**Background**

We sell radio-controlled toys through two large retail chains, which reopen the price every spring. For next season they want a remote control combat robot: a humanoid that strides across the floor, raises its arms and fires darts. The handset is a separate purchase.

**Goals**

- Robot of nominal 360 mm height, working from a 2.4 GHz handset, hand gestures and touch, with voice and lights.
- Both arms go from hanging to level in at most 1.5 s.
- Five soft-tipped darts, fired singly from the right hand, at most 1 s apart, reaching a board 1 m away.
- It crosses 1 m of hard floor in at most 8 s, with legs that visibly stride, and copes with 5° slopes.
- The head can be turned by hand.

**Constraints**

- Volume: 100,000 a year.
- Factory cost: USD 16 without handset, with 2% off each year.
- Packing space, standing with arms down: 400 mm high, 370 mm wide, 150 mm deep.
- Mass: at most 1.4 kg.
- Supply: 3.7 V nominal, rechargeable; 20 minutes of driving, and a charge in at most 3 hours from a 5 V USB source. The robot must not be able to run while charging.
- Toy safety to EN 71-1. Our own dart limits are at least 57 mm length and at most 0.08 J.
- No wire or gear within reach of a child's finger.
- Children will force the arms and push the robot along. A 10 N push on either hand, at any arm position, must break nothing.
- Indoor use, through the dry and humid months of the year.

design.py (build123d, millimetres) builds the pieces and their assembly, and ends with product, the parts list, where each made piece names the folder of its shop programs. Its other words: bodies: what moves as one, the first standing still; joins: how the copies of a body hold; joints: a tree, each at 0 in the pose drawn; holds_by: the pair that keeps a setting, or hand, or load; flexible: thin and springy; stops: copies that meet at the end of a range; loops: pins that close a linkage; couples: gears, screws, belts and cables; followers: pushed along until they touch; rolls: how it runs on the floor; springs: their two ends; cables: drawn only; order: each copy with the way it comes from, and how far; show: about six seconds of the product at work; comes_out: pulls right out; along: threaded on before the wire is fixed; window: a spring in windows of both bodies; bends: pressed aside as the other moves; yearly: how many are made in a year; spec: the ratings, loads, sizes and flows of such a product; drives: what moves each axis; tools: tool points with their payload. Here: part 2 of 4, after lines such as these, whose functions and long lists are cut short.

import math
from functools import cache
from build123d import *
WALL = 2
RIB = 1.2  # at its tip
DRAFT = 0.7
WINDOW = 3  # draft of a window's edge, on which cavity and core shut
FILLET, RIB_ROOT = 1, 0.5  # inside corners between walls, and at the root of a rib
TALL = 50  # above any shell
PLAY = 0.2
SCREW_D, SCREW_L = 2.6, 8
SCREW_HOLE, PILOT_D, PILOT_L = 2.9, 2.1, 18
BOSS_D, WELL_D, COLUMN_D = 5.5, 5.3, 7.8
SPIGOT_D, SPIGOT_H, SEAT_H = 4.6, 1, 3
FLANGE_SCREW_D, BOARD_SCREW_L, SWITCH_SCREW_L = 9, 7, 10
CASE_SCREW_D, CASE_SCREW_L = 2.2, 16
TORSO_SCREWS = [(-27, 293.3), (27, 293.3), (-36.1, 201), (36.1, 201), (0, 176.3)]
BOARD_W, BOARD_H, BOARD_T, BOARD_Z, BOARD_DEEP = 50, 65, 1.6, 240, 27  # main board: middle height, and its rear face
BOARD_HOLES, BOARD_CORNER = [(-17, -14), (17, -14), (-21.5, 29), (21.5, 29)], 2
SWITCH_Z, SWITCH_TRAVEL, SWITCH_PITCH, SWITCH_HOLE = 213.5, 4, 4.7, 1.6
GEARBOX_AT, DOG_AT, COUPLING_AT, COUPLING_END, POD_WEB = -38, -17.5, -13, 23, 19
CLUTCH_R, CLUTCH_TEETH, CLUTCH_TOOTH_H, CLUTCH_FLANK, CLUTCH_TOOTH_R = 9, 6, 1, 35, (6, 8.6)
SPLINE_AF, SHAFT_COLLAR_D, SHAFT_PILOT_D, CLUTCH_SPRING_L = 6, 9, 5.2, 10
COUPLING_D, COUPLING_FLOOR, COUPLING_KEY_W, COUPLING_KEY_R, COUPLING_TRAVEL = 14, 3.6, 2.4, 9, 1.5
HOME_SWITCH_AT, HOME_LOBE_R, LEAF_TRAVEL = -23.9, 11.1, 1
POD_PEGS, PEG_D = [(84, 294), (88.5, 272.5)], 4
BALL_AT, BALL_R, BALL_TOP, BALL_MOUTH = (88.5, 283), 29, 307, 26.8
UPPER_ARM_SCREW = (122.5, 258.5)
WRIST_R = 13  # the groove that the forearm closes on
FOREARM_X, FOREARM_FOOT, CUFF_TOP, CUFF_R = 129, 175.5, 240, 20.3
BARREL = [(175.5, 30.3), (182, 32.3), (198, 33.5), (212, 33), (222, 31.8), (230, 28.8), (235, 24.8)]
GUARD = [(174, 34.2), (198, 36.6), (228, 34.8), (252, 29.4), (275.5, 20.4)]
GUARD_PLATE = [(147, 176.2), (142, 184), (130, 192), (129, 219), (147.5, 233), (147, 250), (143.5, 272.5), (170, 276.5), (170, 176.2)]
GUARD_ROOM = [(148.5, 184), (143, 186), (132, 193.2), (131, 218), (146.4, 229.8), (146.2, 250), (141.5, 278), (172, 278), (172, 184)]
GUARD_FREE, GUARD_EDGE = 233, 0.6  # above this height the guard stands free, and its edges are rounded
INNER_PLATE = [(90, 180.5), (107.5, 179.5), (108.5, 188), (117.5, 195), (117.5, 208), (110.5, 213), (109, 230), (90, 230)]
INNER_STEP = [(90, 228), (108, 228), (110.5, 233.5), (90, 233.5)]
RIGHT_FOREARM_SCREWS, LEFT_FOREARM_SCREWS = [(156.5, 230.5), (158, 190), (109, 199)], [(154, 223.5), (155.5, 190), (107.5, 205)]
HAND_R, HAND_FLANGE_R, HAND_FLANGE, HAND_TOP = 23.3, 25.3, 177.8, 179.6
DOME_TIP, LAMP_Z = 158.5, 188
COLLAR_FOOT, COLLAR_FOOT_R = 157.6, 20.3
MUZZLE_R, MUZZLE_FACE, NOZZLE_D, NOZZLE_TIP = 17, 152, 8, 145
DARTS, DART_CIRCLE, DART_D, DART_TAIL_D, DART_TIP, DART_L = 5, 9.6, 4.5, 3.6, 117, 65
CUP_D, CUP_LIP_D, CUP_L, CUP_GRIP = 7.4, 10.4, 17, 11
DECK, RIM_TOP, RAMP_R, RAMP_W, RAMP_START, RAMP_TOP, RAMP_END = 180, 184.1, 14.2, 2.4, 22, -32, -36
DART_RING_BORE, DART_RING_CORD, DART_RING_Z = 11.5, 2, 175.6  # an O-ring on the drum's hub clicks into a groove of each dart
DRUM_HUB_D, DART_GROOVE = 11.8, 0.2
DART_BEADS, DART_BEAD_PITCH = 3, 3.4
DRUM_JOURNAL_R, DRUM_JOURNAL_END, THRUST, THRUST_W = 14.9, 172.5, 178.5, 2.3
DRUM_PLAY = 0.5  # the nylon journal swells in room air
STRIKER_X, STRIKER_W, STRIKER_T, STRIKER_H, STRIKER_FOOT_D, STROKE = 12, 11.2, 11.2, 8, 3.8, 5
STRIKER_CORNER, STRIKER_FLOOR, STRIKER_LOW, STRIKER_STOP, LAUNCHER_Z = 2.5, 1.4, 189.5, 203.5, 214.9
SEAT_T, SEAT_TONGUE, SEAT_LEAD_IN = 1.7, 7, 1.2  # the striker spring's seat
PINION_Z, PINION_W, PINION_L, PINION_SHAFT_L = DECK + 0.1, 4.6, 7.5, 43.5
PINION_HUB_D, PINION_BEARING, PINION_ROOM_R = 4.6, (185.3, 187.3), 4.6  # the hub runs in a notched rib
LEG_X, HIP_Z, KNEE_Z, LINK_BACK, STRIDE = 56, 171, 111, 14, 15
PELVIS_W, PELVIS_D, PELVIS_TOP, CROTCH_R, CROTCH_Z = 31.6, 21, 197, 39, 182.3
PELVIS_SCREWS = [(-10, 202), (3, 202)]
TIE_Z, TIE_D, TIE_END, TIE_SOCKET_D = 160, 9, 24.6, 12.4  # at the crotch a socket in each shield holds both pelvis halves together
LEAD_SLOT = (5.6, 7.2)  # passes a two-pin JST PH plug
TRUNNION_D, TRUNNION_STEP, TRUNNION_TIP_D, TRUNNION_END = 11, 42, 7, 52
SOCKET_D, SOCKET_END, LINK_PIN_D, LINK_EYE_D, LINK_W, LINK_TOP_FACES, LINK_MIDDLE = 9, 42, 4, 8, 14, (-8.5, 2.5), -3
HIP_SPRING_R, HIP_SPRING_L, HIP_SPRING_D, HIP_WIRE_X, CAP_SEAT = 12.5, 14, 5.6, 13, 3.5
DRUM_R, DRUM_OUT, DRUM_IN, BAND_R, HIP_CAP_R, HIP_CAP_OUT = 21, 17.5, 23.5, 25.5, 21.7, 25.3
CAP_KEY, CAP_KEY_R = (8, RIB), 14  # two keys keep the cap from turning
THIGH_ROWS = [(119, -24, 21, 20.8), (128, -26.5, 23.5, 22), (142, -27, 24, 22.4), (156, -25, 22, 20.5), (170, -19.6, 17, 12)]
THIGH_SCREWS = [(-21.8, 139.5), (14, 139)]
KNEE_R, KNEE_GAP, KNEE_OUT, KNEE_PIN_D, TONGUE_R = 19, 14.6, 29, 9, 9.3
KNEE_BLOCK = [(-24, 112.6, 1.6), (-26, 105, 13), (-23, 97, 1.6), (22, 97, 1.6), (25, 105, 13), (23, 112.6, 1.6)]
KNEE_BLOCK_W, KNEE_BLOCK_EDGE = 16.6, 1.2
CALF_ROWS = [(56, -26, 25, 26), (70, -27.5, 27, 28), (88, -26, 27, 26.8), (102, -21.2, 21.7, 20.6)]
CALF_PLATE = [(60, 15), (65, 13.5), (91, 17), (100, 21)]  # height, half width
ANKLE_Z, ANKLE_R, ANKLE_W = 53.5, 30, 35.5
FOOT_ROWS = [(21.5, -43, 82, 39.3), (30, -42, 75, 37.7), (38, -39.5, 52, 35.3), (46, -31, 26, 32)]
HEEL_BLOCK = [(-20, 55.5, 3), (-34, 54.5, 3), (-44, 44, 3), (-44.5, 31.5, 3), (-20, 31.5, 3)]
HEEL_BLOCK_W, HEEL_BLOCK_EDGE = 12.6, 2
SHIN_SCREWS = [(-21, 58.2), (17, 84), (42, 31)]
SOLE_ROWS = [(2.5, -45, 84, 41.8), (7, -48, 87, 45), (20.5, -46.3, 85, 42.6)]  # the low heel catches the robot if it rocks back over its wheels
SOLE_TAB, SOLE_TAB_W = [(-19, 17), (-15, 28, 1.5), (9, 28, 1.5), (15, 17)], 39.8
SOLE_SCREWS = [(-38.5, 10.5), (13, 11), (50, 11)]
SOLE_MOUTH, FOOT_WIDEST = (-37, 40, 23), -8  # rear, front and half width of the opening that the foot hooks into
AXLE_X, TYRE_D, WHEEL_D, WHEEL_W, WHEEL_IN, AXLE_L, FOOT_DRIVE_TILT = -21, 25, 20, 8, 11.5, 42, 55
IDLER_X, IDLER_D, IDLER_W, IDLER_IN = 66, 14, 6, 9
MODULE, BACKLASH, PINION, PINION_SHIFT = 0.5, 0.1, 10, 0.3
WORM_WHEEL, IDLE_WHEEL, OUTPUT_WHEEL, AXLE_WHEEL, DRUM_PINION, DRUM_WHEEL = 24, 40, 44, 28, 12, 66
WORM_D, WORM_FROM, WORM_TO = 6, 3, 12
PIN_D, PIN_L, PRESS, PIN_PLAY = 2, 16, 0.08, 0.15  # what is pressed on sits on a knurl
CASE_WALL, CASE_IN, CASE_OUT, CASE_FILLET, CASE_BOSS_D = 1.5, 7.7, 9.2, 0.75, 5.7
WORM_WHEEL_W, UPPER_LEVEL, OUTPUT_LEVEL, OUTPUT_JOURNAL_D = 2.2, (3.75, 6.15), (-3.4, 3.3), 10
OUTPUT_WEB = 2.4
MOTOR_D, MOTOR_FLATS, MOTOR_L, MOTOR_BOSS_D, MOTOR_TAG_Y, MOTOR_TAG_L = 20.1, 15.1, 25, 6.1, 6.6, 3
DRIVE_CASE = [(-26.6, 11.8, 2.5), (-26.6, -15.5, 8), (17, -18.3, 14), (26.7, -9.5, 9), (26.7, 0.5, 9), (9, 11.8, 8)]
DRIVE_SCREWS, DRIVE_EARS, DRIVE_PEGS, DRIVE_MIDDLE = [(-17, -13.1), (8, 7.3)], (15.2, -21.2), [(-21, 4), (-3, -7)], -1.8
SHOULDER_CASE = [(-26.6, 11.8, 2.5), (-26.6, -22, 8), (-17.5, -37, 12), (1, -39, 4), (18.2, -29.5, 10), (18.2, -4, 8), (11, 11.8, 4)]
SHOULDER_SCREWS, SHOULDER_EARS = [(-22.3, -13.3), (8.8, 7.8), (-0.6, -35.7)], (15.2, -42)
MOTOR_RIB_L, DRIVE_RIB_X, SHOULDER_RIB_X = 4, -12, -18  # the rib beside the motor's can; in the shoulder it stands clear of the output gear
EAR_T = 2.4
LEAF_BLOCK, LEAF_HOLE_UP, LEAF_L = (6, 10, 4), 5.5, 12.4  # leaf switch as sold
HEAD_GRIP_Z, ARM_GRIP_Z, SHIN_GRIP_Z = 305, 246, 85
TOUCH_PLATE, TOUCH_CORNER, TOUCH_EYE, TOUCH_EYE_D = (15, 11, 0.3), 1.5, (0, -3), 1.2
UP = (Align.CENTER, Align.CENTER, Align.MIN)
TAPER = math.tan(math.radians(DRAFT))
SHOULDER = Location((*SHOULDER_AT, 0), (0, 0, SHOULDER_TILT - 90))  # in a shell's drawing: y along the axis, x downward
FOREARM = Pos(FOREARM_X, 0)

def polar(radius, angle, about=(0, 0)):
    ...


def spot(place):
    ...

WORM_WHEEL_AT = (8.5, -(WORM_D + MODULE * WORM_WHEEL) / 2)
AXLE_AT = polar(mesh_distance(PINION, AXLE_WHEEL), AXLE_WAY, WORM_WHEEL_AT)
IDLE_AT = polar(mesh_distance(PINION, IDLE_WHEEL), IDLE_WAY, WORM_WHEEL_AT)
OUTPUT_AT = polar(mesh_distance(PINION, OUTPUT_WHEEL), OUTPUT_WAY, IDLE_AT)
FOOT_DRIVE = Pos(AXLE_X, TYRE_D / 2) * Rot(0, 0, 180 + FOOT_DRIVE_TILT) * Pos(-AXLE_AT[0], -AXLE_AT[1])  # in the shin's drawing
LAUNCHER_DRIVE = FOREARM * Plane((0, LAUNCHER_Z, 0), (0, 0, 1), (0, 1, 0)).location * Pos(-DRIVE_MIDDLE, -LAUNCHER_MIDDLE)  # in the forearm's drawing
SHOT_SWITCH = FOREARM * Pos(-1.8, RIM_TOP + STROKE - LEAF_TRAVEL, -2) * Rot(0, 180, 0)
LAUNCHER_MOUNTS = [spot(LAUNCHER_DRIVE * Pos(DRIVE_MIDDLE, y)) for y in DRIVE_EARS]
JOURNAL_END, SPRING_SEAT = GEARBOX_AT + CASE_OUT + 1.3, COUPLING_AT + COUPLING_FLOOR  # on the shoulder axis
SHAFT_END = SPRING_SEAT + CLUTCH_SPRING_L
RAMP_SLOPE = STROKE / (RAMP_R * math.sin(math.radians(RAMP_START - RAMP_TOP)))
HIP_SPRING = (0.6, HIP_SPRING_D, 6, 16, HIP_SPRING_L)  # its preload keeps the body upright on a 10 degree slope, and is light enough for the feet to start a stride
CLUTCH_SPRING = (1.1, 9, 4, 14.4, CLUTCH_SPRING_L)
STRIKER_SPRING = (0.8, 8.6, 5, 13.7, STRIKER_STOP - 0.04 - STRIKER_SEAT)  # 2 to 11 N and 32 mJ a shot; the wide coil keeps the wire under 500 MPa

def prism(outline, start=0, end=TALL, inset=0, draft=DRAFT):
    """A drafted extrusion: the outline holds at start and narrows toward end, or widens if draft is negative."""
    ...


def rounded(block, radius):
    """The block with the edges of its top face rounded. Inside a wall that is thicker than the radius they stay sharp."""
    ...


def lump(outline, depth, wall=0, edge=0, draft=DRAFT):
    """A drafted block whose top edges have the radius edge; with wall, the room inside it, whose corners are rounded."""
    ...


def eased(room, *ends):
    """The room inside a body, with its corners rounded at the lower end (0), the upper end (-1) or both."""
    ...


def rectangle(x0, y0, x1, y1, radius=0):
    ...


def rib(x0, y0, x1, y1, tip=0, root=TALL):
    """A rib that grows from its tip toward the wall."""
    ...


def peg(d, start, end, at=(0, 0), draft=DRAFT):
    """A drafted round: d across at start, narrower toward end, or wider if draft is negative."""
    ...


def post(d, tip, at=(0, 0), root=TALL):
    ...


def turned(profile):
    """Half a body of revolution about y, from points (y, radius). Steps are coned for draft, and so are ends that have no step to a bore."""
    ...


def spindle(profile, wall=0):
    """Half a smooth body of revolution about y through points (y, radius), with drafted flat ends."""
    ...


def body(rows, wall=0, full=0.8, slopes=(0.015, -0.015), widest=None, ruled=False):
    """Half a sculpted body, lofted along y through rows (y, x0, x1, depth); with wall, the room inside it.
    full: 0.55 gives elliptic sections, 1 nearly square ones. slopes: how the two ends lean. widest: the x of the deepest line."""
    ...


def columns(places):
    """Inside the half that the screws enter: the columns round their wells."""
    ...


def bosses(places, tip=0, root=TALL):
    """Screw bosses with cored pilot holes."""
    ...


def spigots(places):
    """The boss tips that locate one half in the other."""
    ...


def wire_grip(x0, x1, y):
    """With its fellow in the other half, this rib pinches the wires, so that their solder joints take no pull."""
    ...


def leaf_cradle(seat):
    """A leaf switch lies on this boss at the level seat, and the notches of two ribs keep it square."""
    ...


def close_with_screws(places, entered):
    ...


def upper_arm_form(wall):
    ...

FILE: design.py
@cache
def upper_arm_half(front):
    groove = CUFF_TOP - WALL - 0.1
    with BuildPart() as room:
        add([upper_arm_form(WALL), FOREARM * turned([(230, WRIST_R - WALL), (CUFF_TOP + 5, WRIST_R - WALL)])])
        add(bosses([UPPER_ARM_SCREW]) if front else columns([UPPER_ARM_SCREW]), mode=Mode.SUBTRACT)
        add(wire_grip(FOREARM_X - 10, FOREARM_X - 2, ARM_GRIP_Z), mode=Mode.SUBTRACT)
    with BuildPart() as half:
        add(upper_arm_form(0))
        add(FOREARM * turned([(groove - 2.2, WRIST_R - 3), (groove - 2.2, WRIST_R + 2.6), (groove, WRIST_R + 2.6), (groove, WRIST_R), (CUFF_TOP + 3, WRIST_R)]))
        add(FOREARM * prism(rectangle(-2, groove - 1, 2, CUFF_TOP + 1), WRIST_R - 1, WRIST_R + 2.2))  # keys the forearm
        add(room.part, mode=Mode.SUBTRACT)
        add(SHOULDER * prism(rectangle(-50, BALL_MOUTH, 70, 120)), mode=Mode.INTERSECT)
        add([post(PEG_D + PLAY, 20, at) for at in POD_PEGS], mode=Mode.SUBTRACT)
        close_with_screws([UPPER_ARM_SCREW], not front)
    return half.part


def make_right_upper_arm_rear():
    return upper_arm_half(False)


def make_right_upper_arm_front():
    return mirror(upper_arm_half(True), Plane.XY)


def make_left_upper_arm_rear():
    return mirror(make_right_upper_arm_rear(), Plane.YZ)


def make_left_upper_arm_front():
    return mirror(make_right_upper_arm_front(), Plane.YZ)


@cache
def forearm_outside():
    with BuildPart() as guard:
        add(FOREARM * spindle(GUARD) & prism(GUARD_PLATE))
        skin = guard.faces().filter_by(GeomType.REVOLUTION)[0]
        fillet([edge for edge in skin.edges() if edge.center().Y > GUARD_FREE and edge.center().Z > 1], GUARD_EDGE)
    with BuildPart() as form:
        add(FOREARM * spindle(BARREL))
        add(FOREARM * turned([(232, CUFF_R), (CUFF_TOP, CUFF_R), (CUFF_TOP, WRIST_R - 1)]))
        add(guard.part)
        add(FOREARM * spindle(BARREL, -1.6) & prism(INNER_PLATE))
        add(FOREARM * spindle(BARREL, -0.8) & prism(INNER_STEP))
    return form.part


def guard_room(ribs=None):
    """The room under the elbow guard. Ribs that stand in it have rounded roots."""
    with BuildPart() as room:
        add(spindle([*GUARD, (282, 17.4)], 2.3))
        if ribs:
            add(ribs, mode=Mode.SUBTRACT)
            fillet([edge for edge in room.edges(Select.NEW) if edge.center().Z > 1], RIB_ROOT)
    return FOREARM * room.part & prism(GUARD_ROOM, inset=-0.3, draft=WINDOW)


@cache
def forearm_room():
    shelf = HAND_TOP + 0.4
    with BuildPart() as room:
        add(FOREARM * spindle(BARREL, WALL))
        add(prism(rectangle(80, shelf, 180, shelf + RIB), draft=-DRAFT), mode=Mode.SUBTRACT)  # holds the hand's flange down
        add(FOREARM * turned([(170, HAND_R + 0.05), (186, HAND_R + 0.05)]))
        add(FOREARM * (turned([(228, CUFF_R - WALL), (CUFF_TOP - WALL, CUFF_R - WALL), (CUFF_TOP - WALL, WRIST_R + 0.1),
                               (CUFF_TOP + 4, WRIST_R + 0.1)]) & prism(rectangle(-30, 220, WRIST_R + 3, 250))))
        add(FOREARM * prism(rectangle(-2.1, CUFF_TOP - 3, 2.1, CUFF_TOP + 2), WRIST_R + 2.4, 0, draft=-DRAFT))
    return room.part


def pinion_bearing():
    """A rib whose notch carries the drum pinion's hub, just above the mesh. The teeth push the hub into the notch."""
    x, _, deep = (LAUNCHER_DRIVE * Pos(*AXLE_AT)).position
    (low, high), r = PINION_BEARING, (PINION_HUB_D + PLAY) / 2
    with BuildPart() as bearing:
        add(rib(x - r - WALL, low, x + r + WALL, high, deep - 2))
        add(Pos(x, 0, deep - PLAY / 4) * turned([(low - 2, r), (high + 2, r)]), mode=Mode.SUBTRACT)
        add(prism(rectangle(x - r, low - 1, x + r, high + 1), deep - PLAY / 4, deep - 3, draft=-5), mode=Mode.SUBTRACT)
    return bearing.part


def seat_tongue(x0, x1):
    """The striker spring's seat runs on past the seam. With the drum at a ramp's drop the spring stands free in the striker,
    and this tongue wedges it down as the shell closes."""
    spring_r = STRIKER_SPRING[1] / 2
    slope = SEAT_LEAD_IN / (SEAT_TONGUE - spring_r)
    tongue = prism(rectangle(x0, STRIKER_STOP, x1, STRIKER_STOP + SEAT_T), 0, -SEAT_TONGUE)
    return tongue.split(Plane((0, STRIKER_STOP, -spring_r), z_dir=(0, 1, slope)))


def forearm_half(front, launcher):
    fixings = RIGHT_FOREARM_SCREWS if launcher else LEFT_FOREARM_SCREWS
    inboard, outboard = STRIKER_X - STRIKER_W / 2 - PLAY, STRIKER_X + STRIKER_W / 2 + PLAY
    low, high = STRIKER_LOW + 0.5, STRIKER_STOP + SEAT_T
    with BuildPart() as guide:  # the striker's channel; the rear half closes it with the spring's seat
        add([rib(inboard - RIB, low, inboard, high), rib(outboard, low, outboard + RIB, high)])
        add(rib(STRIKER_X - RIB / 2, low, STRIKER_X + RIB / 2, STRIKER_STOP + (-0.3 if front else 0.5), STRIKER_T / 2 + PLAY))
        if not front:
            add(rib(inboard - RIB, STRIKER_STOP, outboard + RIB, high))
            corners = guide.edges().filter_by_position(Axis.Y, STRIKER_STOP - 1, STRIKER_STOP).filter_by_position(Axis.X, inboard, outboard)
            fillet(corners.sort_by(SortBy.LENGTH)[-4:], RIB / 2)
    with BuildPart() as room:
        add([forearm_room(), guard_room(guide.part if launcher and not front else None)])  # the rear ribs take the spring's push
        add(bosses(fixings) if front else columns(fixings), mode=Mode.SUBTRACT)
        if launcher:
            add(FOREARM * guide.part, mode=Mode.SUBTRACT)
            if front:
                add(bosses(LAUNCHER_MOUNTS, EAR_T / 2), mode=Mode.SUBTRACT)
                add(Pos(*spot(SHOT_SWITCH)) * leaf_cradle(LEAF_BLOCK[2]), mode=Mode.SUBTRACT)
            else:
                x, _, deep = (LAUNCHER_DRIVE * Pos(*AXLE_AT)).position
                add(Pos(x, 0, deep) * turned([(HAND_TOP - 0.8, PINION_ROOM_R), (RIM_TOP, PINION_ROOM_R)]))  # the shelf stands clear of the pinion
                add(pinion_bearing(), mode=Mode.SUBTRACT)
        else:
            add(FOREARM * (rib(-6, LAMP_Z - WALL, 6, LAMP_Z) - turned([(LAMP_Z - 5, 2.55), (LAMP_Z + 3, 2.55)])), mode=Mode.SUBTRACT)
    with BuildPart() as half:
        add(forearm_outside())
        add(room.part, mode=Mode.SUBTRACT)
        if launcher and not front:
            add(FOREARM * seat_tongue(inboard + PLAY, outboard - PLAY))
        close_with_screws(fixings, not front)
    return half.part


def make_right_forearm_rear():
    return forearm_half(False, True)


def make_right_forearm_front():
    return mirror(forearm_half(True, True), Plane.XY)


def make_left_forearm_rear():
    return mirror(forearm_half(False, False), Plane.YZ)


def make_left_forearm_front():
    return mirror(mirror(forearm_half(True, False), Plane.XY), Plane.YZ)


def make_light_dome():
    wall, top = 1.5, HAND_TOP
    with BuildPart() as dome:
        with BuildSketch(Plane.XZ):
            with BuildLine():
                outside = TangentArc((0, DOME_TIP), (HAND_R - 0.4, FOREARM_FOOT), tangent=(1, 0))
                inside = TangentArc((0, DOME_TIP + wall), (HAND_R - 0.3 - wall, FOREARM_FOOT + 0.5), tangent=(1, 0))
                Polyline(outside @ 1, (HAND_R, HAND_FLANGE), (HAND_FLANGE_R, HAND_FLANGE), (HAND_FLANGE_R, top), (HAND_R - wall + 0.2, top), inside @ 1)
                Line(outside @ 0, inside @ 0)
            make_face()
        revolve(axis=Axis.Z)
    return dome.part


# Dart launcher


def make_collar():
    top, bore = HAND_TOP, DRUM_JOURNAL_R + DRUM_PLAY / 2
    with BuildPart() as collar:
        with BuildSketch(Plane.XZ):
            Polygon((bore + 0.3, COLLAR_FOOT), (COLLAR_FOOT_R - 1.3, COLLAR_FOOT), (COLLAR_FOOT_R, COLLAR_FOOT + 1.5),
                    (HAND_R - 0.1, FOREARM_FOOT - 0.5), (HAND_R, HAND_FLANGE), (HAND_FLANGE_R, HAND_FLANGE), (HAND_FLANGE_R, top), (HAND_R - 1.4, top),
                    (HAND_R - 1.7, FOREARM_FOOT - 0.5), (COLLAR_FOOT_R - 1.5, COLLAR_FOOT + WALL), (bore + 1.7, COLLAR_FOOT + WALL),
                    (bore + 1.4, THRUST), (bore, THRUST), align=None)
        revolve(axis=Axis.Z)
    return collar.part


def dart_places():
    return [polar(DART_CIRCLE, 180 + 360 / DARTS * k) for k in range(DARTS)]


def drum_key(grow):
    return [polar(3.7 + grow, 360 / DARTS * k) for k in range(DARTS)]


def make_muzzle():
    floor, under_deck = MUZZLE_FACE + WALL, DECK - WALL
    with BuildPart() as muzzle:
        add(peg(2 * MUZZLE_R, COLLAR_FOOT - 0.3, MUZZLE_FACE, draft=1.5))
        fillet(muzzle.edges().sort_by(Axis.Z)[0], 1.2)
        add(post(2 * (MUZZLE_R - WALL), floor, root=COLLAR_FOOT), mode=Mode.SUBTRACT)
        add([peg(NOZZLE_D, MUZZLE_FACE, NOZZLE_TIP, at) for at in dart_places()])
        add([peg(NOZZLE_D, floor, DART_RING_Z - DART_RING_CORD / 2 - 0.1, at) for at in dart_places()])
        add([post(DART_D + PLAY, floor, at, DECK).fuse(post(DART_D + PLAY, floor, at, 140)) for at in dart_places()], mode=Mode.SUBTRACT)
        add(prism(drum_key(0), under_deck, floor, draft=-DRAFT))
        add([peg(PILOT_D, under_deck, under_deck - SCREW_L, draft=0.55), peg(3.8, MUZZLE_FACE, under_deck - SCREW_L - WALL)], mode=Mode.SUBTRACT)
    return muzzle.part


def make_ratchet_wheel():
    wide, r, hub = RAMP_W, DRUM_JOURNAL_R, DRUM_HUB_D / 2
    hub_end, ledge = DART_RING_Z - DART_RING_CORD / 2 + 0.1, DART_RING_Z + DART_RING_CORD / 2 + 0.1
    with BuildPart() as ramp:
        with BuildSketch(Plane.XZ.rotated((0, 0, RAMP_END))):
            with Locations((RAMP_R, RIM_TOP + STROKE)):
                Trapezoid(wide, STROKE + 1.5, 90 - DRAFT, align=(Align.CENTER, Align.MAX))
        revolve(axis=Axis.Z, revolution_arc=RAMP_START - RAMP_END + 4)
        split(bisect_by=Plane((0, 0, RIM_TOP), z_dir=(*polar(RAMP_SLOPE, RAMP_START + 90), 1)), keep=Keep.BOTTOM)
        split(bisect_by=Plane((0, 0, RIM_TOP - 1), z_dir=(*polar(1, RAMP_END - 90), TAPER)), keep=Keep.BOTTOM)
    with BuildPart() as wheel:
        with BuildSketch(Plane.XY.offset(DECK - PLAY)):
            add(teeth(DRUM_WHEEL))
        extrude(amount=RIM_TOP - DECK + PLAY)
        add(post(2 * RAMP_R - wide - 0.7, DECK, root=RIM_TOP + 1), mode=Mode.SUBTRACT)
        with BuildSketch(Plane.XZ):  # the hub with the O-ring's seat and ledge, the journal and the thrust flange
            Polygon((0, DECK - PLAY), (0, hub_end), (hub - 0.3, hub_end), (hub, hub_end + 0.3), (hub, ledge), (hub + 1.2, ledge), (hub + 1.22, DECK - WALL),
                    (r - 1.35, DECK - WALL), (r - 1.25, DRUM_JOURNAL_END), (r - 0.1, DRUM_JOURNAL_END), (r, THRUST), (r + THRUST_W, THRUST),
                    (r + THRUST_W, DECK - PLAY), align=None)
        revolve(axis=Axis.Z)
        add(prism(drum_key(0.12), DECK - WALL, DECK - 6, draft=-DRAFT), mode=Mode.SUBTRACT)
        with PolarLocations(0, DARTS):
            add(ramp.part)
        with Locations(*[(*at, DECK) for at in dart_places()]):
            Cylinder(DART_TAIL_D / 2, 6, mode=Mode.SUBTRACT)
        with Locations((0, 0, DECK)):
            Cylinder(SCREW_HOLE / 2, 6, mode=Mode.SUBTRACT)
    return wheel.part


def make_striker():
    r, hammer, foot = STRIKER_FOOT_D / 2, DART_CIRCLE - STRIKER_X, RAMP_R - STRIKER_X
    centre = RIM_TOP + r - STRIKER_LOW
    with BuildPart() as half_ball:  # rides the ramps; its flat side lets it drop at once from a ramp's end
        with Locations((foot, 0, centre)):
            Sphere(r)
            Cylinder(r, -centre, align=UP)
        split(bisect_by=Plane.XZ, keep=Keep.TOP)
    with BuildPart() as striker:
        add(prism(rectangle(-STRIKER_W / 2, -STRIKER_T / 2, STRIKER_W / 2, STRIKER_T / 2, STRIKER_CORNER), 0, STRIKER_H))
        add(post(STRIKER_SPRING[1] + PLAY, STRIKER_FLOOR, root=STRIKER_H), mode=Mode.SUBTRACT)
        add([peg(3.6, 0, DECK + 0.6 - STRIKER_LOW, (hammer, 0)), half_ball.part])
        add(prism(rectangle(hammer, -1.5, foot - 0.5, -0.1), 0, centre + 0.2))  # a web braces the foot
    return striker.part


def make_dart_shaft():
    r, thin, end = DART_D / 2 - 0.03, DART_TAIL_D / 2 - 0.1, DART_L - CUP_L + CUP_GRIP
    shoulder = end - (DART_TIP + DART_L - DECK + WALL)
    groove = end - (DART_TIP + DART_L - DART_RING_Z)
    beads = [(k * DART_BEAD_PITCH + x, radius) for k in range(DART_BEADS) for x, radius in ((0, 1.6), (0.6, r + 0.2), (2.2, r + 0.2), (2.8, 1.6))]
    with BuildPart() as shaft:
        with BuildSketch():  # beads hold the cup; the shoulder leads in past the O-ring and seats under the ratchet wheel
            Polygon((0, 0), *beads, (CUP_GRIP - 0.8, 1.6), (CUP_GRIP, r),
                    (groove - 1, r), (groove - 0.4, r - DART_GROOVE), (groove + 0.4, r - DART_GROOVE), (groove + 1, r),
                    (shoulder - 0.6, r), (shoulder + 0.1, thin), (end - 0.5, thin), (end, thin - 0.4), (end, 0), align=None)
        revolve(axis=Axis.X)
    return shaft.part


def make_dart_cup():
    with BuildPart() as cup:
        with BuildSketch(Plane.XZ):
            Polygon((0, 4), (2, 3.6), (CUP_LIP_D / 2 - 0.9, 0), (CUP_LIP_D / 2, 0), (CUP_LIP_D / 2, 0.6), (CUP_D / 2 + 0.1, 4.4),
                    (CUP_D / 2 - 0.1, CUP_L), (DART_D / 2 + 0.05, CUP_L), (DART_D / 2 - 0.08, CUP_L - CUP_GRIP), (0, CUP_L - CUP_GRIP), align=None)
        revolve(axis=Axis.Z)
    return cup.part


# Legs, drawn for the right side

HIP, KNEE = (0, HIP_Z), (0, KNEE_Z)
LINK_TOP, LINK_FOOT = (-LINK_BACK, HIP_Z), (-LINK_BACK, KNEE_Z)


def window_outline():
    low = HIP_Z + HIP_SPRING_R - HIP_SPRING_D / 2 - PLAY
    return rectangle(-HIP_SPRING_L / 2, low, HIP_SPRING_L / 2, low + HIP_SPRING_D + 1.8)


def spring_window(face, floor, grow=0):
    """The pocket in which half of the hip's centring spring lies."""
    return prism(window_outline(), floor - grow, face + 1, -grow, -DRAFT)


def window_lead_in(face, size):
    return prism(window_outline(), face - size - 0.1, face + 0.1, 0.05, -45)


def cap_keys(about, grow=0):
    long, wide = (size / 2 + grow for size in CAP_KEY)
    return [rectangle(about[0] - long, y - wide, about[0] + long, y + wide) for y in (about[1] - CAP_KEY_R, about[1] + CAP_KEY_R)]


def pelvis_form(wall):
    with BuildPart() as form:
        with BuildSketch():
            with BuildLine():
                arc = CenterArc((0, CROTCH_Z), CROTCH_R - wall, 180, 90)
                Polyline(arc @ 1, (0, PELVIS_TOP + 5), (wall - CROTCH_R, PELVIS_TOP + 5), arc @ 0)
            make_face()
        revolve(axis=Axis.Y, revolution_arc=180)
        add(lump(rectangle(-PELVIS_D, 130, PELVIS_D, PELVIS_TOP, 2.5), PELVIS_W, wall), mode=Mode.INTERSECT)
    return form.part


def pelvis_half(entered):
    floor, tie = PELVIS_W - 2.6, Pos(0, TIE_Z) * Rot(0, 0, 90)
    with BuildPart() as room:
        add([pelvis_form(WALL), tie * turned([(WALL - TIE_END, TIE_D / 2 - WALL), (TIE_END - WALL, TIE_D / 2 - WALL)])])
        add(spring_window(PELVIS_W, floor, 1.4), mode=Mode.SUBTRACT)
    with BuildPart() as half:
        add(pelvis_form(0))
        add([peg(TRUNNION_D + 4, PELVIS_W - 1, LEG_X - DRUM_IN - PLAY, HIP), post(TRUNNION_D, TRUNNION_STEP, HIP, PELVIS_W),
             post(TRUNNION_TIP_D, TRUNNION_END, HIP, TRUNNION_STEP)])
        add([post(SOCKET_D, SOCKET_END, LINK_TOP, PELVIS_W - 3), post(LINK_PIN_D, SOCKET_END + 12, LINK_TOP, SOCKET_END)])
        add(tie * turned([(-TIE_END, TIE_D / 2 - 0.6), (0.9 - TIE_END, TIE_D / 2), (TIE_END - 0.9, TIE_D / 2), (TIE_END, TIE_D / 2 - 0.6)]))
        add(prism(window_outline(), LEG_X - DRUM_IN - PLAY, PELVIS_W - 1, -RIB, -DRAFT))  # with this rim the window holds over half of the spring
        add(prism(rectangle(-15, PELVIS_TOP - 1, 8, PELVIS_SCREWS[0][1] + 4, 2), 0, SEAT_H))
        if not entered:
            add([peg(BOSS_D, SEAT_H, 9, at) for at in PELVIS_SCREWS])
        add(room.part, mode=Mode.SUBTRACT)
        add([spring_window(PELVIS_W, floor), window_lead_in(LEG_X - DRUM_IN - PLAY, 0.25)], mode=Mode.SUBTRACT)
        add([post(TRUNNION_D - 4, TRUNNION_STEP - WALL, HIP, 20), post(SOCKET_D - 4.6, SOCKET_END - WALL, LINK_TOP, 20),
             peg(PILOT_D, TRUNNION_END, TRUNNION_END - 8.5, HIP, 0.55)], mode=Mode.SUBTRACT)
        wide, high = (size / 2 for size in LEAD_SLOT)
        add([prism(rectangle(HIP_WIRE_X - wide, HIP_Z - high, HIP_WIRE_X + wide, HIP_Z + high, 1), PELVIS_W + 1, PELVIS_W - 4, draft=-DRAFT),
             prism(rectangle(10, PELVIS_TOP - 4, 17, PELVIS_TOP + 2), 0, 7, draft=WINDOW)], mode=Mode.SUBTRACT)  # ways for the foot's leads
        through = Pos(0, TORSO_SCREWS[-1][1]) * Rot(0, 0, 90)  # the torso's bosses pass through and pin it
        add(through * turned([(-25, BOSS_D / 2 + 0.35), (-15, BOSS_D / 2 + 0.35), (15, COLUMN_D / 2 + 0.35), (25, COLUMN_D / 2 + 0.35)]), mode=Mode.SUBTRACT)
        if entered:
            add([peg(SCREW_HOLE, SEAT_H, 0, at).fuse(peg(SPIGOT_D + PLAY, SPIGOT_H, -1, at, -DRAFT)) for at in PELVIS_SCREWS], mode=Mode.SUBTRACT)
        else:
            add([peg(PILOT_D, 0, 7.5, at, 0.55) for at in PELVIS_SCREWS], mode=Mode.SUBTRACT)
            add(spigots(PELVIS_SCREWS))
    return half.part


def make_right_pelvis():
    return pelvis_half(True)


def make_left_pelvis():
    return mirror(pelvis_half(False), Plane.XY)


def thigh_form(wall, inner):
    tongue = KNEE_GAP - 2 * PLAY
    with BuildPart() as form:
        add(body(THIGH_ROWS, wall, 0.68))
        add(post(2 * (KNEE_R + 0.4 + wall), tongue - wall, KNEE), mode=Mode.SUBTRACT)
        if not inner:
            add(post(2 * (HIP_CAP_R + PLAY + wall), DRUM_OUT - wall, HIP), mode=Mode.SUBTRACT)
        add(peg(2 * (DRUM_R - wall), 0, (DRUM_IN if inner else DRUM_OUT) - wall, HIP))
        add(prism([(-TONGUE_R, KNEE_Z + 14), (-TONGUE_R, KNEE_Z - TONGUE_R, TONGUE_R - 0.2), (TONGUE_R, KNEE_Z - TONGUE_R, TONGUE_R - 0.2),
                   (TONGUE_R, KNEE_Z + 14)], 0, tongue - wall, wall))
        if not (inner and wall):  # the raised band over the hip
            sector = prism([(0, HIP_Z), polar(45, 36, HIP), polar(45, 90, HIP), polar(45, 144, HIP)], inset=wall)
            add(peg(2 * (BAND_R - wall), 0, RIB if inner else DRUM_OUT - 1.5 - wall, HIP) & sector)
    return form.part


@cache
def thigh_half(inner):
    swing = LINK_BACK * math.sin(math.radians(STRIDE)) + SOCKET_D / 2 + 0.13
    step, end, floor = LEG_X - TRUNNION_STEP - 0.4, LEG_X - TRUNNION_END + PLAY, DRUM_IN - 2.5
    with BuildPart() as room:
        add(thigh_form(WALL, inner))
        add(columns(THIGH_SCREWS) if inner else bosses(THIGH_SCREWS), mode=Mode.SUBTRACT)
        if inner:
            add([post(TRUNNION_D + 3.8, step - WALL, HIP), post(TRUNNION_TIP_D + 3.8, end, HIP), spring_window(DRUM_IN, floor, 1.4)], mode=Mode.SUBTRACT)
        else:
            add(post(BOSS_D + 1, DRUM_OUT - CAP_SEAT, HIP), mode=Mode.SUBTRACT)
    with BuildPart() as half:
        add(thigh_form(0, inner))
        add(post(KNEE_PIN_D, KNEE_GAP + 7, KNEE, KNEE_GAP - 1))
        add(room.part, mode=Mode.SUBTRACT)
        add(post(KNEE_PIN_D - 3.6, KNEE_GAP + 5, KNEE, 5), mode=Mode.SUBTRACT)
        add(prism(rectangle(-21.5, KNEE_Z + 5, -TONGUE_R - 0.4, KNEE_Z + 12), 0, 8, draft=WINDOW), mode=Mode.SUBTRACT)  # the link leaves here
        add(prism(rectangle(-4, KNEE_Z - 12, 4, KNEE_Z - 5), 0, 2.8, draft=WINDOW), mode=Mode.SUBTRACT)  # and the leads here
        add(prism([(-32, HIP_Z - 14), (-12, HIP_Z - 14), (-12, HIP_Z + swing + 0.3), (-32, HIP_Z + swing + 0.3)], 0, 13.5 if inner else 3), mode=Mode.SUBTRACT)
        if inner:
            add(prism(rectangle(-32, HIP_Z - swing, -8.5, HIP_Z + swing), DRUM_IN, 0, draft=-WINDOW), mode=Mode.SUBTRACT)  # its edges stop the stride
            add([post(TRUNNION_D + PLAY, step, HIP), post(TRUNNION_TIP_D + PLAY, end, HIP), spring_window(DRUM_IN, floor)], mode=Mode.SUBTRACT)
            add(window_lead_in(DRUM_IN, 0.5), mode=Mode.SUBTRACT)
            add(prism(rectangle(HIP_WIRE_X - 3, HIP_Z - 6, HIP_WIRE_X + 3, HIP_Z + 6, 2.5), DRUM_IN - 3, TALL), mode=Mode.SUBTRACT)
        else:
            add([peg(SCREW_HOLE, 10, 20, HIP), post(BOSS_D + PLAY, DRUM_OUT - 1, HIP)], mode=Mode.SUBTRACT)
            add([prism(key, DRUM_OUT - WALL - 0.5, DRUM_OUT + 1, draft=-DRAFT) for key in cap_keys(HIP, PLAY / 2)], mode=Mode.SUBTRACT)
        close_with_screws(THIGH_SCREWS, inner)
    return half.part


def make_right_thigh_outer():
    return thigh_half(False)


def make_right_thigh_inner():
    return mirror(thigh_half(True), Plane.XY)


def make_left_thigh_outer():
    return mirror(thigh_half(False), Plane.XY)


def make_left_thigh_inner():
    return thigh_half(True)

def make_hip_cap():
    high = HIP_CAP_OUT - DRUM_OUT
    with BuildPart() as cap:
        with BuildSketch(Plane.XZ):
            Polygon((0, high), (11, high), (11.5, high - 0.6), (13, high - 0.6), (13.5, high), (HIP_CAP_R - 2.5, high), (HIP_CAP_R - 0.2, high - 1.8),
                    (HIP_CAP_R, 0), (HIP_CAP_R - WALL, 0), (HIP_CAP_R - WALL - 0.2, high - 2.8), (HIP_CAP_R - 3.2, high - WALL), (0, high - WALL), align=None)
        revolve(axis=Axis.Z)
        add(post(BOSS_D, -1, root=high - 1) - peg(PILOT_D, -1, high - WALL, draft=0.55))
        add([prism(key, -WALL, high - 1, draft=-DRAFT) for key in cap_keys((0, 0))])
    return cap.part


def make_leg_link():
    """Drawn about its top eye, with z = 0 in the leg's seam. It is offset to the inner side at the hip."""
    long, middle, half = HIP_Z - KNEE_Z, LINK_MIDDLE, 1.8
    with BuildPart() as link:
        for top, foot in zip(LINK_TOP_FACES, (-LINK_W / 2, LINK_W / 2)):
            add([peg(LINK_EYE_D, middle, top), prism(rectangle(-half, 21 - long, half, 0), middle, top)])
            add([peg(LINK_EYE_D, middle, foot, (0, -long)), prism(rectangle(-half, -long, half, 22 - long), middle, foot)])
        add(peg(LINK_EYE_D - 1, LINK_TOP_FACES[0], SOCKET_END + PLAY - LEG_X))
        add([post(LINK_PIN_D + PLAY, middle, at, root) for at in ((0, 0), (0, -long)) for root in (-20, 20)], mode=Mode.SUBTRACT)
    return link.part


def foot_hook(wall):
    """The neck and flange under the foot, which the sole's halves close on."""
    rear, front, half = SOLE_MOUTH
    top = SOLE_ROWS[-1][0]
    if wall:
        return prism(rectangle(rear, 10, front, top + 7), 0, half - wall, wall, WINDOW)
    neck = prism(rectangle(rear, top - 3, front, top + 2), 0, half - 0.1, 0.1)
    return neck.fuse(prism(rectangle(rear - 2.5, top - 4.4, front + 2.5, top - WALL - 0.1), 0, half + 2.5))


@cache
def shin_form(wall):
    with BuildPart() as ankle:
        with BuildSketch(Plane.XZ):
            Ellipse(ANKLE_R - wall, ANKLE_W + 0.6 - wall)
            Rectangle(TALL, ANKLE_W - wall, align=(Align.MIN, Align.MIN), mode=Mode.INTERSECT)
        revolve(axis=Axis.Z)
    with BuildPart() as knee:
        add(peg(2 * (KNEE_R - wall), 0, KNEE_OUT - wall, KNEE))
        if wall:
            fillet(knee.edges().sort_by(Axis.Z)[-1], 2 * FILLET)
        else:
            chamfer(knee.edges().sort_by(Axis.Z)[-1], 2.2)
    with BuildPart() as form:
        add(body(CALF_ROWS, wall, 0.66))
        add([knee.part, Pos(0, ANKLE_Z) * ankle.part])
        add(lump(KNEE_BLOCK, KNEE_BLOCK_W, wall, KNEE_BLOCK_EDGE))
        foot = body(FOOT_ROWS, wall, 0.86, widest=FOOT_WIDEST)
        add(eased(foot, 0) if wall else foot)
        add([lump(HEEL_BLOCK, HEEL_BLOCK_W, wall, HEEL_BLOCK_EDGE, 2), foot_hook(wall)])
        if not wall:
            with BuildPart(mode=Mode.PRIVATE) as plate:  # raised behind and in front
                with BuildSketch(Plane.YZ):
                    Polygon((CALF_PLATE[0][0] - 0.4, 0), *CALF_PLATE, (CALF_PLATE[-1][0] + 0.4, 0), align=None)
                extrude(amount=TALL, both=True)
                add(body(CALF_ROWS, -1.5, 0.66), mode=Mode.INTERSECT)
            add(plate.part)
            top, *sizes = SOLE_ROWS[-1]
            ledge = body([(top + 0.05, *sizes), (top + 3, sizes[0] + 0.8, sizes[1] - 0.8, sizes[2] - 0.8)], 0, 0.86, (0.012, -0.012), FOOT_WIDEST, True)
            add(ledge - prism(SOLE_TAB, SOLE_TAB_W - PLAY, TALL, -0.4, -DRAFT))
    return form.part


@cache
def shin_half(inner):
    pegs = [spot(FOOT_DRIVE * Pos(*at)) for at in DRIVE_PEGS]
    with BuildPart() as room:
        add(shin_form(WALL))
        add(columns(SHIN_SCREWS) if inner else bosses(SHIN_SCREWS), mode=Mode.SUBTRACT)
        add([post(KNEE_PIN_D + 3.2, KNEE_GAP, KNEE) - peg(KNEE_PIN_D + 0.35, KNEE_GAP, TALL, KNEE), post(BOSS_D, LINK_W / 2 + PLAY, LINK_FOOT),
             post(LINK_PIN_D, 0.3, LINK_FOOT, 8)], mode=Mode.SUBTRACT)
        add(wire_grip(-2, 6, SHIN_GRIP_Z), mode=Mode.SUBTRACT)
        for x, y in pegs:  # crossed ribs carry the foot drive on pegs
            add([rib(x - a, y - b, x + a, y + b, CASE_OUT + 0.05) for a, b in ((3.5, RIB / 2), (RIB / 2, 3.5))], mode=Mode.SUBTRACT)
            add(prism([polar(PEG_D / 2, 90 * k, (x, y)) for k in range(4)], CASE_IN + 0.1, TALL, draft=-DRAFT), mode=Mode.SUBTRACT)
    with BuildPart() as slot:  # the thigh swings in it
        add(prism(rectangle(-20.3, KNEE_Z - 7.8, 19.4, KNEE_Z + 25), KNEE_GAP, 0, draft=-WINDOW))
        add([post(BOSS_D, LINK_W / 2 + PLAY, LINK_FOOT), post(LINK_PIN_D, 0.3, LINK_FOOT, 8)], mode=Mode.SUBTRACT)
    with BuildPart() as half:
        add(shin_form(0))
        add([room.part], mode=Mode.SUBTRACT)
        add(slot.part, mode=Mode.SUBTRACT)
        close_with_screws(SHIN_SCREWS, inner)
    return half.part


def make_right_shin_outer():
    return shin_half(False)


def make_right_shin_inner():
    return mirror(shin_half(True), Plane.XY)


def make_left_shin_outer():
    return mirror(shin_half(False), Plane.XY)


def make_left_shin_inner():
    return shin_half(True)


def sole_form():
    """The sole's side runs on upward into a tab. Its top leans as the foot's underside does."""
    (low, *below), (top, *above) = SOLE_ROWS[-2:]
    beyond = (2 * top - low, *(2 * b - a for a, b in zip(below, above)))
    over = prism(rectangle(-100, top, 100, 60), -1, TALL, -TAPER) - prism(SOLE_TAB, SOLE_TAB_W, TALL + 1, draft=-DRAFT)
    return body([*SOLE_ROWS[:-1], beyond], 0, 0.86, (0.012, 0), FOOT_WIDEST, True) - over


@cache
def sole_half(inner):
    rear, front, half_w = SOLE_MOUTH
    idler, hub = (IDLER_X, IDLER_D / 2), IDLER_IN + IDLER_W + PLAY
    with BuildPart() as room:
        add(eased(body(SOLE_ROWS, WALL, 0.86, (0.012, -0.012), FOOT_WIDEST, True), 0, -1))
        fillet([edge for edge in room.edges() if abs(edge.center().Y - SOLE_ROWS[1][0]) < 0.5 and edge.center().Z > 1], FILLET)
        add(columns(SOLE_SCREWS) if inner else bosses(SOLE_SCREWS), mode=Mode.SUBTRACT)
        add(prism(rectangle(IDLER_X - 2.3, SOLE_ROWS[0][0] + 0.5, IDLER_X + 2.3, IDLER_D / 2 + 2.3, 1.5), hub, draft=-DRAFT)
            - peg(PIN_D + PLAY, AXLE_L / 2 + PLAY, hub, idler, -DRAFT), mode=Mode.SUBTRACT)
    with BuildPart() as half:
        add(sole_form())
        add(room.part, mode=Mode.SUBTRACT)
        add(prism(rectangle(rear, 17, front, 24), 0, half_w), mode=Mode.SUBTRACT)
        add([prism(rectangle(AXLE_X - 11.3, -2, AXLE_X + 12.8, 5.3), WHEEL_IN + WHEEL_W + 1, 0, draft=-WINDOW),
             prism(rectangle(IDLER_X - 7.3, -2, IDLER_X + 7.3, 5.3), hub, 0, draft=-WINDOW)], mode=Mode.SUBTRACT)  # wheel wells
        close_with_screws(SOLE_SCREWS, inner)
    return half.part


def make_right_sole_outer():
    return sole_half(False)


def make_right_sole_inner():
    return mirror(sole_half(True), Plane.XY)


def make_left_sole_outer():
    return mirror(sole_half(False), Plane.XY)


def make_left_sole_inner():
    return sole_half(True)


def make_wheel():
    r = WHEEL_D / 2
    with BuildPart() as wheel:
        with BuildSketch(Plane.XZ):  # hub, web and rim, with a lip for the tyre
            Polygon((PIN_D / 2 - PRESS / 2, 0), (2.6, 0), (2.7, 3.2), (r - 1.5, 3.2), (r - 1.4, 0), (r + 0.8, 0), (r + 0.8, 1), (r, 1),
                    (r - 0.1, WHEEL_W), (r - 1.4, WHEEL_W), (r - 1.5, 4.8), (2.7, 4.8), (2.6, WHEEL_W), (PIN_D / 2 - PRESS / 2, WHEEL_W), align=None)
        revolve(axis=Axis.Z)
    return wheel.part


def make_tyre():
    with BuildPart() as tyre:
        with BuildSketch(Plane.XZ):  # stretched over the rim
            Polygon((WHEEL_D / 2 - 0.15, 0), (TYRE_D / 2 - 0.6, 0), (TYRE_D / 2 - 0.04, 0.8), (TYRE_D / 2, (WHEEL_W - 1) / 2),
                    (TYRE_D / 2 - 0.04, WHEEL_W - 1.8), (TYRE_D / 2 - 0.6, WHEEL_W - 1), (WHEEL_D / 2 - 0.25, WHEEL_W - 1), align=None)
        revolve(axis=Axis.Z)
    return tyre.part


def make_idler():
    r = IDLER_D / 2
    with BuildPart() as idler:
        with BuildSketch(Plane.XZ):
            Polygon((PIN_D / 2 - PRESS / 2, 0), (2.4, 0), (2.5, 2.2), (r - 1.6, 2.2), (r - 1.5, 0), (r - 0.5, 0), (r, 0.6), (r, IDLER_W - 0.6),
                    (r - 0.5, IDLER_W), (r - 1.5, IDLER_W), (r - 1.6, IDLER_W - 2.2), (2.5, IDLER_W - 2.2), (2.4, IDLER_W),
                    (PIN_D / 2 - PRESS / 2, IDLER_W), align=None)
        revolve(axis=Axis.Z)
    return idler.part


# Gears and gear cases


def teeth(count, shift=0.0):
    """An involute gear, 20 degrees, with a tooth on +x."""
    angle = math.radians(20)
    pitch = MODULE * count / 2
    base, tip, root = pitch * math.cos(angle), pitch + MODULE * (1 + 0.7 * shift), pitch - MODULE * (1.25 - shift)
    low = max(base, root)

    def involute(radius):
        roll = math.acos(min(base / radius, 1))
        return math.tan(roll) - roll

    def flank(tooth, side, radius):
        half = (math.pi / 2 + 2 * shift * math.tan(angle) - BACKLASH / 2 / MODULE) / count + involute(pitch) - involute(radius)
        return polar(radius, math.degrees(2 * math.pi * tooth / count + side * half))

    edges = []
    for k in range(count):
        for side in (-1, 1):
            edges.append(Edge.make_three_point_arc(*(flank(k, side, radius) for radius in (low, (low + tip) / 2, tip))))
            if low > root + 0.01:
                edges.append(Edge.make_line(flank(k, side, root), flank(k, side, low)))
        edges += [Edge.make_line(flank(k, -1, tip), flank(k, 1, tip)),
                  Edge.make_line(flank(k, 1, min(root, low) if low > root + 0.01 else low), flank(k + 1, -1, root if low > root + 0.01 else low))]
    return Face(Wire(edges))


def gear(count, start, end, shift=0.0):
    return Solid.extrude(Pos(0, 0, start) * teeth(count, shift), (0, 0, end - start))


def make_worm():
    """Single start, right hand; it lies along x, and a gap faces -y where the wheel meets it."""
    lead, pitch, flank = math.pi * MODULE, WORM_D / 2, math.tan(math.radians(20))
    root, tip, gap = pitch - 1.25 * MODULE, pitch + MODULE, lead / 4
    section_of_gap = Wire.make_polygon([(r, 0, way * (gap + (r - pitch) * flank)) for r, way in ((root, -1), (tip + 0.1, -1), (tip + 0.1, 1), (root, 1))])
    turn = Solid.sweep(Face(section_of_gap), Wire([Edge.make_helix(lead, lead, pitch)]), is_frenet=True)
    lying = Plane((0, 0, 0), (0, -1, 0), (1, 0, 0))
    with BuildPart() as worm:
        with Locations(lying.offset(WORM_FROM + 1.5)):
            Cylinder(tip, WORM_TO - WORM_FROM - 1.5, align=UP)
        for k in range(-4, 3):
            add(lying.offset(WORM_WHEEL_AT[0] + k * lead) * turn, mode=Mode.SUBTRACT)
        with Locations(lying.offset(WORM_FROM)):
            Cylinder(tip + 0.1, 1.5, align=UP)
            Cylinder((PIN_D - PRESS) / 2, 20, align=UP, mode=Mode.SUBTRACT)
    return worm.part


def make_worm_wheel():
    twist = math.degrees(WORM_WHEEL_W / (WORM_D * WORM_WHEEL))  # of each face, so that the teeth lie along the worm's thread
    with BuildPart() as wheel:
        add(Solid.make_loft([Pos(0, 0, way * WORM_WHEEL_W / 2) * Rot(0, 0, way * twist) * teeth(WORM_WHEEL).outer_wire() for way in (-1, 1)], ruled=True))
        add(gear(PINION, 0, UPPER_LEVEL[1] + 0.15, PINION_SHIFT))
        Cylinder((PIN_D + PIN_PLAY) / 2, 20, mode=Mode.SUBTRACT)
    return wheel.part


def make_idle_gear():
    with BuildPart() as wheel:
        add([gear(IDLE_WHEEL, *UPPER_LEVEL), gear(PINION, OUTPUT_LEVEL[0] - 0.3, UPPER_LEVEL[0] + 1, PINION_SHIFT)])
        add([peg(PIN_D + PIN_PLAY - 0.05, 1, end, draft=-0.55) for end in (-CASE_IN, CASE_IN)], mode=Mode.SUBTRACT)
    return wheel.part


def make_axle_gear():
    with BuildPart() as wheel:
        add([gear(AXLE_WHEEL, *UPPER_LEVEL), peg(4.6, UPPER_LEVEL[0], -1.5)])
        Cylinder((PIN_D - PRESS) / 2, 20, mode=Mode.SUBTRACT)
    return wheel.part


def make_drum_pinion():
    with BuildPart() as pinion:
        add([gear(DRUM_PINION, 0, PINION_W, PINION_SHIFT), peg(PINION_HUB_D, PINION_W, PINION_L)])
        Cylinder((PIN_D - PRESS) / 2, 20, mode=Mode.SUBTRACT)
    return pinion.part


def hexagon(across, turn=0):
    return [polar(across / math.sqrt(3), turn + 60 * k) for k in range(6)]


def make_output_gear():
    """With the shoulder's shaft: journal, a collar and hexagon that hold the clutch dog, and a pilot for coupling and spring."""
    journal, collar, spline, end = (GEARBOX_AT - s for s in (JOURNAL_END, DOG_AT, COUPLING_AT - PLAY, SHAFT_END))
    web = OUTPUT_LEVEL[0] + OUTPUT_WEB
    with BuildPart() as wheel:
        add(gear(OUTPUT_WHEEL, *OUTPUT_LEVEL))
        add(post(MODULE * OUTPUT_WHEEL - 4.6, web) - peg(OUTPUT_JOURNAL_D - 0.4, web, TALL), mode=Mode.SUBTRACT)  # cored between hub and rim
        add([post(OUTPUT_JOURNAL_D, journal, root=OUTPUT_LEVEL[0]), post(SHAFT_COLLAR_D, collar, root=journal),
             prism(hexagon(SPLINE_AF), spline, collar, draft=0), post(SHAFT_PILOT_D, end, root=spline)])
        chamfer(wheel.faces().sort_by(Axis.Z)[0].edges(), 0.3)
        add([post(5.2, journal + WALL, root=OUTPUT_LEVEL[1]), post(4.6, collar + WALL, root=journal + WALL), post(2.4, end + 13.5, root=collar + WALL),
             peg(PILOT_D, end, end + 12, draft=0.55)], mode=Mode.SUBTRACT)
    return wheel.part


def clutch_teeth(grow):
    """Radial V teeth on z = 0."""
    high, (inner, outer) = CLUTCH_TOOTH_H + grow, CLUTCH_TOOTH_R
    foot = 0.3 + high / math.tan(math.radians(CLUTCH_FLANK))
    with BuildPart() as ring:
        with BuildSketch(Plane.YZ.offset(inner - grow)):
            Polygon((-foot, 0), (foot, 0), (0.3, high), (-0.3, high), align=None)
        tooth = extrude(amount=outer - inner + 2 * grow, mode=Mode.PRIVATE)
        with PolarLocations(0, CLUTCH_TEETH):
            add(tooth)
    return ring.part


def clutch_slip(friction):
    """The torque in N m at which the coupling rides over the dog's teeth, with the drag of its keys and of the spring's end.
    It is 0.35 greased and 0.63 at a friction of 0.3; the gear teeth bear about 0.9."""
    wire, outer, turns, free, fitted = CLUTCH_SPRING
    push = 81500 * wire ** 4 / (8 * (outer - wire) ** 3 * turns) * (free - fitted + CLUTCH_TOOTH_H)
    lever = sum(CLUTCH_TOOTH_R) / 2 * math.tan(math.radians(CLUTCH_FLANK) + math.atan(friction))
    keys = (COUPLING_D / 2 + COUPLING_KEY_R) / 2
    return push * (lever / (1 - friction * lever / keys) + friction * (outer - wire) / 2) / 1000


def make_clutch_dog():
    """It is pressed on the shaft's hexagon, down to the collar."""
    thick = COUPLING_AT - DOG_AT
    with BuildPart() as dog:
        add([peg(2 * CLUTCH_R, thick, thick - 2), peg(10.4, thick - 2, 0)])
        add(Pos(0, 0, thick) * clutch_teeth(0))
        add([prism(hexagon(SPLINE_AF - PRESS), thick + 1, -1, draft=0), prism(hexagon(SPLINE_AF - PRESS), 0.3, -0.1, draft=-45)], mode=Mode.SUBTRACT)
    return dog.part


def make_coupling():
    """The clutch's sliding half: the spring lies inside it, and its two keys slide in the pod's web, far out from the axis."""
    flange, long, web = 2.8, COUPLING_END - COUPLING_AT, POD_WEB - COUPLING_AT
    swell = (web - flange) * TAPER
    with BuildPart() as coupling:
        with BuildSketch():
            Circle(CLUTCH_R + 0.6)
            with Locations((HOME_LOBE_R - 4, 0)):  # presses the home switch when the arm hangs
                Circle(4)
        extrude(amount=flange)
        add([peg(COUPLING_D + 2 * swell, flange, long),
             prism(rectangle(-COUPLING_KEY_W / 2, -COUPLING_KEY_R, COUPLING_KEY_W / 2, COUPLING_KEY_R), flange, long, -swell)])
        chamfer(coupling.faces().sort_by(Axis.Z)[-1].edges(), 0.5)
        add(rib(-COUPLING_D / 2 - 1.5, -RIB / 2, COUPLING_D / 2 + 1.5, RIB / 2, web - 1.1 - COUPLING_TRAVEL, flange))  # it meets the web before the spring is solid
        add(clutch_teeth(0.05), mode=Mode.SUBTRACT)
        add([post(FLANGE_SCREW_D + 0.6, COUPLING_FLOOR, root=long), peg(SHAFT_PILOT_D + 0.45, COUPLING_FLOOR, -1, draft=-DRAFT)], mode=Mode.SUBTRACT)
    return coupling.part


def case_half(outline, screws, ears, ear_x, rib_x, hubs, lid):
    """Half a gear case, open at z = 0. hubs: (place, level of the hub's face) for the gear pins."""
    with BuildPart() as room:
        add(rounded(prism(outline, 0, CASE_IN, CASE_WALL), CASE_FILLET))
        add([rib(PLAY, -6, PLAY + RIB, 15), rib(rib_x, -MOTOR_D / 2 - 0.15 - RIB, rib_x + MOTOR_RIB_L, -MOTOR_D / 2 - 0.15)], mode=Mode.SUBTRACT)  # motor cradle
        add([post(CASE_BOSS_D, 0, at) for at in screws] + [post(4.4, level, at) for at, level in hubs], mode=Mode.SUBTRACT)
    with BuildPart() as half:
        add(rounded(prism(outline, 0, CASE_OUT), CASE_FILLET + CASE_WALL))
        add([post(CASE_BOSS_D - 1, CASE_OUT, at, 0) for at in screws])  # the screw heads' seats stay flat
        for y in ears:  # the two halves of an ear close round its mounting screw
            add(prism(rectangle(ear_x - EAR_T / 2, y - 6 * (y > 0) - 3.4 * (y < 0), ear_x + EAR_T / 2, y + 3.4 * (y > 0) + 6 * (y < 0)), 0, 3.4))
        add(room.part, mode=Mode.SUBTRACT)
        along = Rot(0, 0, -90)
        add([Pos(0, y) * along * turned([(ear_x - 3, SCREW_HOLE / 2), (ear_x + 3, SCREW_HOLE / 2)]) for y in ears], mode=Mode.SUBTRACT)
        add(along * turned([(-MOTOR_L - 4, MOTOR_BOSS_D / 2 + 0.05), (2.5, MOTOR_BOSS_D / 2 + 0.05)]), mode=Mode.SUBTRACT)
        add([prism(rectangle(-MOTOR_L - 4, y - 1, -MOTOR_L + 2, y + 1), 0, 1.6) for y in (-MOTOR_TAG_Y, MOTOR_TAG_Y)], mode=Mode.SUBTRACT)
        add([post(PIN_D + 0.02, PIN_L / 2 + 0.1, at, 0) for at, _ in hubs], mode=Mode.SUBTRACT)
        if lid:
            add([post(CASE_SCREW_D + PLAY, 0, at).fuse(peg(3.7, 0.8, -1, at, -DRAFT)) for at in screws], mode=Mode.SUBTRACT)
        else:
            add([peg(3.6, 0, -0.8, at) for at in screws])
            add([peg(0.8 * CASE_SCREW_D, -0.8, CASE_OUT - 1.2, at, 0.55) for at in screws], mode=Mode.SUBTRACT)
    return half.part


def drive_case_half(lid):
    pin, axle = (UPPER_LEVEL[1] + 0.35, UPPER_LEVEL[1] + PLAY) if lid else (WORM_WHEEL_W / 2 + PLAY, 1.5 + PLAY)
    with BuildPart() as half:
        add(case_half(DRIVE_CASE, DRIVE_SCREWS, DRIVE_EARS, DRIVE_MIDDLE, DRIVE_RIB_X, [(WORM_WHEEL_AT, pin)], lid))
        add(post(4.6, axle, AXLE_AT, CASE_OUT - 0.5))
        add([peg(PIN_D + PIN_PLAY, CASE_OUT, 0, AXLE_AT, -DRAFT)] + [peg(PEG_D + PLAY / 2, CASE_IN - 1, TALL, at, -DRAFT) for at in DRIVE_PEGS], mode=Mode.SUBTRACT)
    return half.part


def make_drive_case_lid():
    return drive_case_half(True)


def make_drive_case():
    return mirror(drive_case_half(False), Plane.XY)


def make_shoulder_case_lid():
    hubs = [(WORM_WHEEL_AT, UPPER_LEVEL[1] + 0.35), (IDLE_AT, UPPER_LEVEL[1] + PLAY)]
    with BuildPart() as lid:
        add(case_half(SHOULDER_CASE, SHOULDER_SCREWS, SHOULDER_EARS, OUTPUT_AT[0], SHOULDER_RIB_X, hubs, True))
        add([post(5.1, OUTPUT_LEVEL[0], OUTPUT_AT, CASE_OUT - 0.5),
             prism(rectangle(OUTPUT_AT[0] - 5, OUTPUT_AT[1] - 0.7, OUTPUT_AT[0] - 1, OUTPUT_AT[1] + 0.7), OUTPUT_LEVEL[1] + PLAY, CASE_OUT - 0.5,
                   draft=-DRAFT)])
        add(post(2.2, OUTPUT_LEVEL[0] + 1.5, OUTPUT_AT), mode=Mode.SUBTRACT)
    return lid.part


def make_shoulder_case():
    hubs = [(WORM_WHEEL_AT, WORM_WHEEL_W / 2 + PLAY), (IDLE_AT, 0.3 + PLAY - OUTPUT_LEVEL[0])]
    with BuildPart() as case:
        add(case_half(SHOULDER_CASE, SHOULDER_SCREWS, SHOULDER_EARS, OUTPUT_AT[0], SHOULDER_RIB_X, hubs, False))
        add(post(OUTPUT_JOURNAL_D + 3.4, PLAY - OUTPUT_LEVEL[0], OUTPUT_AT, CASE_OUT - 0.5))
        fillet(case.edges(Select.NEW).filter_by_position(Axis.Z, CASE_IN - 0.1, CASE_IN + 0.1), CASE_FILLET)
        add(peg(OUTPUT_JOURNAL_D + PLAY, CASE_OUT, 0, OUTPUT_AT, -DRAFT), mode=Mode.SUBTRACT)
    return mirror(case.part, Plane.XY)


# Steel pieces and boards


def steel_shaft(length):
    with BuildPart() as shaft:
        Cylinder(PIN_D / 2, length)
        chamfer(shaft.edges().filter_by(GeomType.CIRCLE), 0.2)
    return shaft.part


def make_axle():
    return steel_shaft(AXLE_L)


def make_idler_axle():
    """As long as the driven axle, but knurled only under the idlers, so that its ends run smooth in the sole."""
    return steel_shaft(AXLE_L)


def make_pinion_shaft():
    return steel_shaft(PINION_SHAFT_L)


def coil(wire, outer, _turns, _free, fitted):
    with BuildPart() as spring:
        Cylinder(outer / 2, fitted, align=UP)
        Cylinder(outer / 2 - wire, fitted, align=UP, mode=Mode.SUBTRACT)
    return spring.part


def make_hip_spring():
    return coil(*HIP_SPRING)


def make_clutch_spring():
    return coil(*CLUTCH_SPRING)


def make_striker_spring():
    return coil(*STRIKER_SPRING)


def make_touch_plate():
    with BuildPart() as plate:
        with BuildSketch():
            RectangleRounded(*TOUCH_PLATE[:2], TOUCH_CORNER)
            with Locations(TOUCH_EYE):  # the lead is soldered here
                Circle(TOUCH_EYE_D / 2, mode=Mode.SUBTRACT)
        extrude(amount=TOUCH_PLATE[2])
    return plate.part


def make_main_board():
    with BuildPart() as board:
        with BuildSketch():
            RectangleRounded(BOARD_W, BOARD_H, BOARD_CORNER)
            with Locations(*BOARD_HOLES):
                Circle(SCREW_HOLE / 2, mode=Mode.SUBTRACT)
            with Locations((0, SWITCH_Z - BOARD_Z)), GridLocations(SWITCH_PITCH, 0, 3, 1):
                Circle(SWITCH_HOLE / 2, mode=Mode.SUBTRACT)
        extrude(amount=BOARD_T)
    return board.part
